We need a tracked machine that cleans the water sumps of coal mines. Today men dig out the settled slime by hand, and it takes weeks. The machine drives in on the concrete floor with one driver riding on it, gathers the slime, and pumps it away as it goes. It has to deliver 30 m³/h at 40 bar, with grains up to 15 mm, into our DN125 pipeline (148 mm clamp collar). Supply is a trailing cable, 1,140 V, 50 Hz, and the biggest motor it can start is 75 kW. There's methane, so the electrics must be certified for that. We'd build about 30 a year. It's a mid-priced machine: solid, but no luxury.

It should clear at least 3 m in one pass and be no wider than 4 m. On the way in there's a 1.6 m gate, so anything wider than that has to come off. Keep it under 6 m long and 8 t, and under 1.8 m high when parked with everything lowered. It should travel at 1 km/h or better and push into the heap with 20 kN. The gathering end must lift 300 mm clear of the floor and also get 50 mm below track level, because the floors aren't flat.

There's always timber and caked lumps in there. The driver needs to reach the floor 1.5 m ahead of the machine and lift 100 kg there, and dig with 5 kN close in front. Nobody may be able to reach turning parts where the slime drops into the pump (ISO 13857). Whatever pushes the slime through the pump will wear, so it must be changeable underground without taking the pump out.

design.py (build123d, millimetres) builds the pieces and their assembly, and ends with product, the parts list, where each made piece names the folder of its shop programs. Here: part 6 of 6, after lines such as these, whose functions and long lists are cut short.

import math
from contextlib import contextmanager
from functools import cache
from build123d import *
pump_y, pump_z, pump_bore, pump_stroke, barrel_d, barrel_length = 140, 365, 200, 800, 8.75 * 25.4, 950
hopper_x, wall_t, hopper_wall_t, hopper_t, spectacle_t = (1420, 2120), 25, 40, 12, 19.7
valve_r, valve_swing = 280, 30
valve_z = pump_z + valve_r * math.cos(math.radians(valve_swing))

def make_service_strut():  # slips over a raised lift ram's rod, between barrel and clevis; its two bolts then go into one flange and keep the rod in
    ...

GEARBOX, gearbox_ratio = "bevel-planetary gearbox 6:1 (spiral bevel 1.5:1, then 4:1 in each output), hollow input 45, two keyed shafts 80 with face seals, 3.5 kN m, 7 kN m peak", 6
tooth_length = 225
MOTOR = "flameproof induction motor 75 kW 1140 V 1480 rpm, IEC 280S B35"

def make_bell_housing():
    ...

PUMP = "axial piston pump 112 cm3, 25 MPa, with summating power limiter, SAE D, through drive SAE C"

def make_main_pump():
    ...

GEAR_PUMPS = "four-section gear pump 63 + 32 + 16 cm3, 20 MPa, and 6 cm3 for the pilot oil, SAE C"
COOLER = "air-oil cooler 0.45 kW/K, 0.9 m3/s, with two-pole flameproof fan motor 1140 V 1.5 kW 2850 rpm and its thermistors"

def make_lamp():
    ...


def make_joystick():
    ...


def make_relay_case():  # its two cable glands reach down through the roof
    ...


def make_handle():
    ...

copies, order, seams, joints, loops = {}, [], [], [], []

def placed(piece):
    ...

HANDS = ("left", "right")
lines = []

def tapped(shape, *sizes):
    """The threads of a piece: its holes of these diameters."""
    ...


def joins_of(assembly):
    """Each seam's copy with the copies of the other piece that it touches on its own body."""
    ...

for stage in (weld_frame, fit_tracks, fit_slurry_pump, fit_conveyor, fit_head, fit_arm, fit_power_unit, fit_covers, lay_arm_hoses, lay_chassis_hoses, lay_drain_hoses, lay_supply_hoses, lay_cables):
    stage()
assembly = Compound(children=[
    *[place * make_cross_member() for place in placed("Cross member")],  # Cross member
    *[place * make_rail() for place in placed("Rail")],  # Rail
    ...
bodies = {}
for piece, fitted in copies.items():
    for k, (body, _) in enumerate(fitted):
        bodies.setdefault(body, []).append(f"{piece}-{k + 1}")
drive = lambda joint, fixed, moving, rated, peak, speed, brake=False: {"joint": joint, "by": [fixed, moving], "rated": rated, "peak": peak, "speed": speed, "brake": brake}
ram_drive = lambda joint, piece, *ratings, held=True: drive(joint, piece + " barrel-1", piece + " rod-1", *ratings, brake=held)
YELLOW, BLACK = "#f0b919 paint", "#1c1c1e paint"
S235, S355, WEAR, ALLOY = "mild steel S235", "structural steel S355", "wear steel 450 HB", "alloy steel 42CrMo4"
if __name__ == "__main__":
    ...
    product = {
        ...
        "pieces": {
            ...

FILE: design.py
            "Pump valve": {"bought": "reversing valve 200 L/min, 25 MPa, ports G3/4, piloted by flameproof solenoids 24 V 20 W, with relief and a make-up and bleed section", "finish": "#232326 paint", "material": "cast iron", "grams": 28000},
            "Shift valve": {"bought": "three-section closed-centre valve, 21 MPa, ports G3/4, with flameproof solenoids 24 V 20 W, flow controls and port reliefs", "finish": "#232326 paint", "material": "cast iron", "grams": 36000},
            "Return manifold": {"folder": "return_manifold", "material": S355, "finish": "zinc steel"},
            "Manifold bolt": {"bought": "ISO4762 M10x100"},
            "Pilot unit": {"bought": "pilot oil unit 10 L/min with pressure filter, 3 MPa relief and return gallery", "finish": "#232326 paint", "material": "cast iron", "grams": 6500},
            "Accumulator": {"bought": "diaphragm accumulator 2 L, 21 MPa, on a foot, with unloading valve, relief and flameproof 24 V dump valve", "finish": BLACK, "material": "steel", "grams": 14000},
            "Cable coupler": {"bought": "flameproof cable coupler 1140 V 100 A, on feet", "finish": "#3a3a3e paint", "material": "cast iron", "grams": 9000},
            "Supply grommet": {"bought": "cable grommet 44 x 25, for a 32 mm cable", "finish": "black rubber", "material": "rubber NBR", "grams": 32},
            "Earth lug": {"bought": "tubular cable lug 16 mm2, M10", "finish": "steel", "material": "copper", "grams": 9},
            "Earth bolt": {"bought": "ISO4017 M10x16"},
            "Main motor": {"bought": MOTOR, "finish": "#4a5a72 paint", "material": "cast iron", "grams": 520000},
            "Main motor rotor": {"bought": MOTOR, "finish": "steel", "material": "steel", "grams": 190000},
            "Coupling": {"bought": "jaw coupling size 75, keyed bores 75 and 44.45", "finish": "steel", "material": "steel", "grams": 21000},
            "Bell housing": {"bought": "bell housing FF500 to SAE D", "finish": "#2a2a2d paint", "material": "cast iron", "grams": 46000, "threads": tapped(make_bell_housing(), 20)},
            "Bell bolt": {"bought": "ISO4017 M16x70"},
            "Main pump": {"bought": PUMP, "finish": "#232326 paint", "material": "cast iron", "grams": 56000, "threads": tapped(make_main_pump(), 16)},
            "Main pump shaft": {"bought": PUMP, "finish": "steel", "material": "steel", "grams": 12000},
            "Pump bolt": {"bought": "ISO4762 M20x50"},
            "Gear pumps": {"bought": GEAR_PUMPS, "finish": "#232326 paint", "material": "cast iron", "grams": 39000},
            "Gear pump shaft": {"bought": GEAR_PUMPS, "finish": "steel", "material": "steel", "grams": 1000},
            "Gear pump bolt": {"bought": "ISO4762 M16x45"},
            "Motor bolt": {"bought": "ISO4017 M20x55"},
            "Oil cooler": {"bought": COOLER, "finish": "#1f4f9c paint", "material": "aluminium", "grams": 57000},
            "Fan motor": {"bought": COOLER, "finish": "#3c4a60 paint", "material": "cast iron", "grams": 21000},
            "Cooler fan": {"bought": COOLER, "finish": "black plastic", "material": "steel", "grams": 4000},

            "Tank shell": {"folder": "tank_shell", "material": S235, "finish": YELLOW},
            "Tank side": {"folder": "tank_side", "material": S235, "finish": YELLOW},
            "Tank baffle": {"folder": "tank_baffle", "material": S235, "finish": YELLOW},
            "Tank top": {"folder": "tank_top", "material": S235, "finish": YELLOW},
            "Tank foot": {"folder": "tank_foot", "material": S235, "finish": YELLOW},
            "Tank post": {"folder": "tank_post", "material": S235, "finish": YELLOW},
            "Suction pad": {"folder": "suction_pad", "material": S235, "finish": YELLOW},
            "Drain pad": {"folder": "drain_pad", "material": S235, "finish": BLACK},
            "Suction valve": {"bought": "flanged shut-off valve DN80 with strainer and face seal", "finish": "steel", "material": "steel", "grams": 3200},
            "Suction bolt": {"bought": "ISO4762 M10x25"},
            "Return filter": {"bought": "tank-top return filter 400 L/min with bypass, clogging switch and flange seal", "finish": "#9a9ca0 paint", "material": "aluminium", "grams": 6500},
            "Breather": {"bought": "filler breather with gasket, oil level and temperature switch", "finish": "black plastic", "material": "steel", "grams": 700},
            "Backrest": {"folder": "backrest", "material": S235, "finish": YELLOW},
            "Backrest rib": {"folder": "backrest_rib", "material": S235, "finish": YELLOW},
            "Seat": {"folder": "seat", "material": S235, "finish": YELLOW},
            "Cover screw": {"bought": "ISO7380 M8x12", "finish": YELLOW},
            "Console shell": {"folder": "console_shell", "material": S235, "finish": YELLOW},
            "Console side": {"folder": "console_side", "material": S235, "finish": YELLOW},
            "Console back": {"folder": "console_back", "material": S235, "finish": YELLOW},
            "Name plate": {"folder": "name_plate", "material": "aluminium 5052-H32", "finish": "aluminium"},
            "Joystick": {"bought": "hydraulic pilot joystick, two axes, spring centred", "finish": "#3a3a3e plastic", "material": "cast iron", "grams": 3800, "threads": tapped(make_joystick(), 6)},
            "Lever valve": {"bought": "four-lever pilot valve for tracks, head lift and screw", "finish": "#3a3a3e paint", "material": "cast iron", "grams": 7000},
            "Bow foot": {"folder": "bow_foot", "material": S235, "finish": YELLOW},
            "Cabinet bow": {"folder": "cabinet_bow", "material": S235, "finish": YELLOW},
            "Bow bolt": {"bought": "ISO4017 M10x30"},
            "Tank cover": {"folder": "tank_cover", "material": S235, "finish": YELLOW},
            "Cabinet rear": {"folder": "cabinet_rear", "material": S235, "finish": YELLOW},
            "Post plate": {"folder": "post_plate", "material": S235, "finish": YELLOW},
            "Roof strap": {"folder": "roof_strap", "material": S235, "finish": YELLOW},
            "Handle": {"bought": "bow handle 140, steel, M8", "finish": "chrome", "material": "steel", "grams": 250, "threads": tapped(make_handle(), 8)},
            "Cabinet skirt": {"folder": "cabinet_skirt", "material": S235, "finish": YELLOW},
            "Cabinet door": {"folder": "cabinet_door", "material": S235, "finish": YELLOW},
            "Hood": {"folder": "hood", "material": S235, "finish": YELLOW},
            "Hood front": {"folder": "hood_front", "material": S235, "finish": YELLOW},
            "Hood post": {"folder": "hood_post", "material": S235, "finish": YELLOW},
            "Lamp": {"bought": "flameproof LED headlamp 24 V 20 W", "finish": "#f2f2f2 paint", "material": "aluminium", "grams": 4500, "threads": tapped(make_lamp(), 6)},
            "Trip box base": {"folder": "trip_box_base", "material": S235, "finish": YELLOW},
            "Relay case": {"bought": "certified flameproof case Ex d I, 164 x 164 x 90, IP66, with two M20 cable glands", "finish": "#85888e paint", "material": "cast steel", "grams": 8700, "threads": tapped(make_relay_case(), 3, 6, 8)},
            "Case bolt": {"bought": "ISO4017 M8x25"},
            "Board spacer": {"bought": "hexagon spacer M3 x 12, male and female", "finish": "brass", "material": "brass", "grams": 2.5, "threads": [{"male": True, "d": 3, "pitch": 0.5, "from": [0, 0, 0], "to": [0, 0, -6]}, {"male": False, "d": 3, "pitch": 0.5, "from": [0, 0, 12], "to": [0, 0, 4]}]},
            "Relay board": {"folder": "relay_board", "material": "FR4", "finish": "green plastic"},
            "Board screw": {"bought": "ISO7380 M3x6"},
            "Relay case lid": {"bought": "lid of the certified flameproof case Ex d I, 164 x 164, with its seal", "finish": "#85888e paint", "material": "cast steel", "grams": 4700},
            "Case screw": {"bought": "ISO4762 M6x25"},
            "Trip box cover": {"folder": "trip_box_cover", "material": S235, "finish": YELLOW},
            "Trip box end": {"folder": "trip_box_end", "material": S235, "finish": YELLOW},
            "Trip box screw": {"bought": "ISO7380 M5x10", "finish": YELLOW},
            "Service strut": {"folder": "service_strut", "material": S355, "finish": YELLOW, "threads": tapped(make_service_strut(), 10)},
            "Strut bolt": {"bought": "ISO4017 M10x25"},
        },
        "bodies": bodies,
        "joins": joins_of(assembly),
        "joints": joints,
        "loops": loops,
        "couples": [
            *({"follows": hand + " idler", "drive": hand + " track", "between": [f"Idler-{k}", f"Sprocket-{k}"], "belt": f"Track chain-{k}"} for k, hand in enumerate(HANDS, 1)),
            {"follows": "augers", "drive": "lift screw", "ratio": 1 / gearbox_ratio, "between": ["Gearbox output-1", "Gearbox input-1"], "unit": True},
        ],
        "drives": [
            *(drive(hand + " track", f"Track drive case-{k}", f"Track drive hub-{k}", 4000, 5000, 124, True) for k, hand in enumerate(HANDS, 1)),
            ram_drive("head lift", "Lift ram", 355000, 440000, 1),
            drive("lift screw", "Screw motor-1", "Screw motor shaft-1", 540, 720, 1680),
            ram_drive("swing", "Swing ram", 4000, 4500, 15),
            ram_drive("boom", "Boom ram", 12000, 14500, 15),
            ram_drive("stick", "Stick ram", 7000, 9000, 25),
            ram_drive("bucket", "Bucket ram", 4000, 5000, 35),
            *(drive(hand + " piston", f"Pump ram barrel-{k}", f"Pump ram rod-{k}", 126000, 196000, 320) for k, hand in enumerate(HANDS, 1)),
            ram_drive("S-tube", "Valve ram", 3000, 4500, 200, held=False),
            drive("agitator", "Agitator motor-1", "Agitator motor shaft-1", 700, 850, 150),
            drive("main motor", "Main motor-1", "Main motor rotor-1", 485, 1000, 8880),
            drive("fan", "Fan motor-1", "Cooler fan-1", 5, 12, 17100),
        ],
        "tools": [{"on": "Tooth-1", "at": tuple((placed("Tooth")[0] * Pos(tooth_length, 0, 0)).position), "payload_kg": 100}],
        "digs": ["Tooth-1", "Bucket shell-1", "Bucket side-1", "Bucket side-2", "Bucket edge-1", "Lip-1"],
        # 1140 V, 50 Hz, 47 A: trailing cable, coupler, 32 mm cable, starter. Its 120 A vacuum contactor feeds the main motor
        #   (28 mm, 3 x 16 mm2 and earth). Its second way feeds the cooler's fan motor (14 mm, 1.1 A) through 2 A fuses and a
        #   contactor, overload, phase-loss and thermistor relay of its own; a trip there stops the main motor too. Each
        #   cable's screen is its earth, and starter and motor are each bonded to a bolt of their own on the deck.
        #   Every cable has a gland of its own: three flameproof ones for power, five for the horn, the relay board and the
        #   three solenoid valves, and ten in the terminal box of the intrinsically safe circuits.
        # 24 V, 10 A, from the starter's own supply. The three latching stops, start buttons, grate switch, methane sensor, oil
        #   level, filter and stroke switches and the display lie on the starter's intrinsically safe inputs. Their isolating
        #   relays repeat the trips on two channels, and the start, through an 11 mm multicore to the relay board in its
        #   flameproof case. There two force-guided relays in series hold themselves, the contactor and the dump valve; a trip
        #   drops both, the pumps stop, the accumulator empties into the tank and the track brakes close. Only a new press on
        #   a start button brings them back, and only if both have dropped. The board also fuses the lamp (0.8 A, 8 mm).
        #   The starter's controller sounds the horn and works the solenoids of the pump valve and the shift valve.
        "cables": lines,
        "carries": [{"on": ["Seat-1"], "newtons": 1000}],
        "order": order,
        "show": [
            {"move": {"head lift": 4, "boom": 30, "stick": 60, "bucket": 40}, "seconds": 1.5},
            {"move": {"head lift": 0, "swing": 25, "boom": 8, "left track": 90, "right track": 90, "lift screw": 720, "left piston": pump_stroke, "right piston": -pump_stroke, "agitator": 180, "main motor": 1440, "fan": 1440}, "seconds": 1.5},
            {"move": {"stick": 5, "bucket": -60, "boom": 14, "S-tube": 2 * valve_swing, "lift screw": 1440, "agitator": 360, "main motor": 2880, "fan": 2880}, "seconds": 1.5},
            {"move": {"swing": 0, "boom": 0, "stick": 0, "bucket": 0, "lift screw": 2160, "left piston": 0, "right piston": 0, "agitator": 540, "main motor": 4320, "fan": 4320}, "seconds": 1.5},
        ],
        "spec": {
            "grams": 7000000,
            "volts": 1140, "watts": 75000,
            "loads": [{"on": "Tooth-1", "newtons": 5000, "way": [0, 0, 1]}, {"on": "Lip-1", "newtons": 20000, "way": [1, 0, 0]}, *({"in": f"Slurry barrel-{k}", "bar": 40} for k in (1, 2))],
            "flows": [{"of": "coal slurry", "bar": 40, "in": [hopper_x[0] - 100, -pump_y, pump_z], "out": [hopper_x[1] + 110, 0, valve_z], "open": {"S-tube": 0}, "bore": 120}],
        },
    }
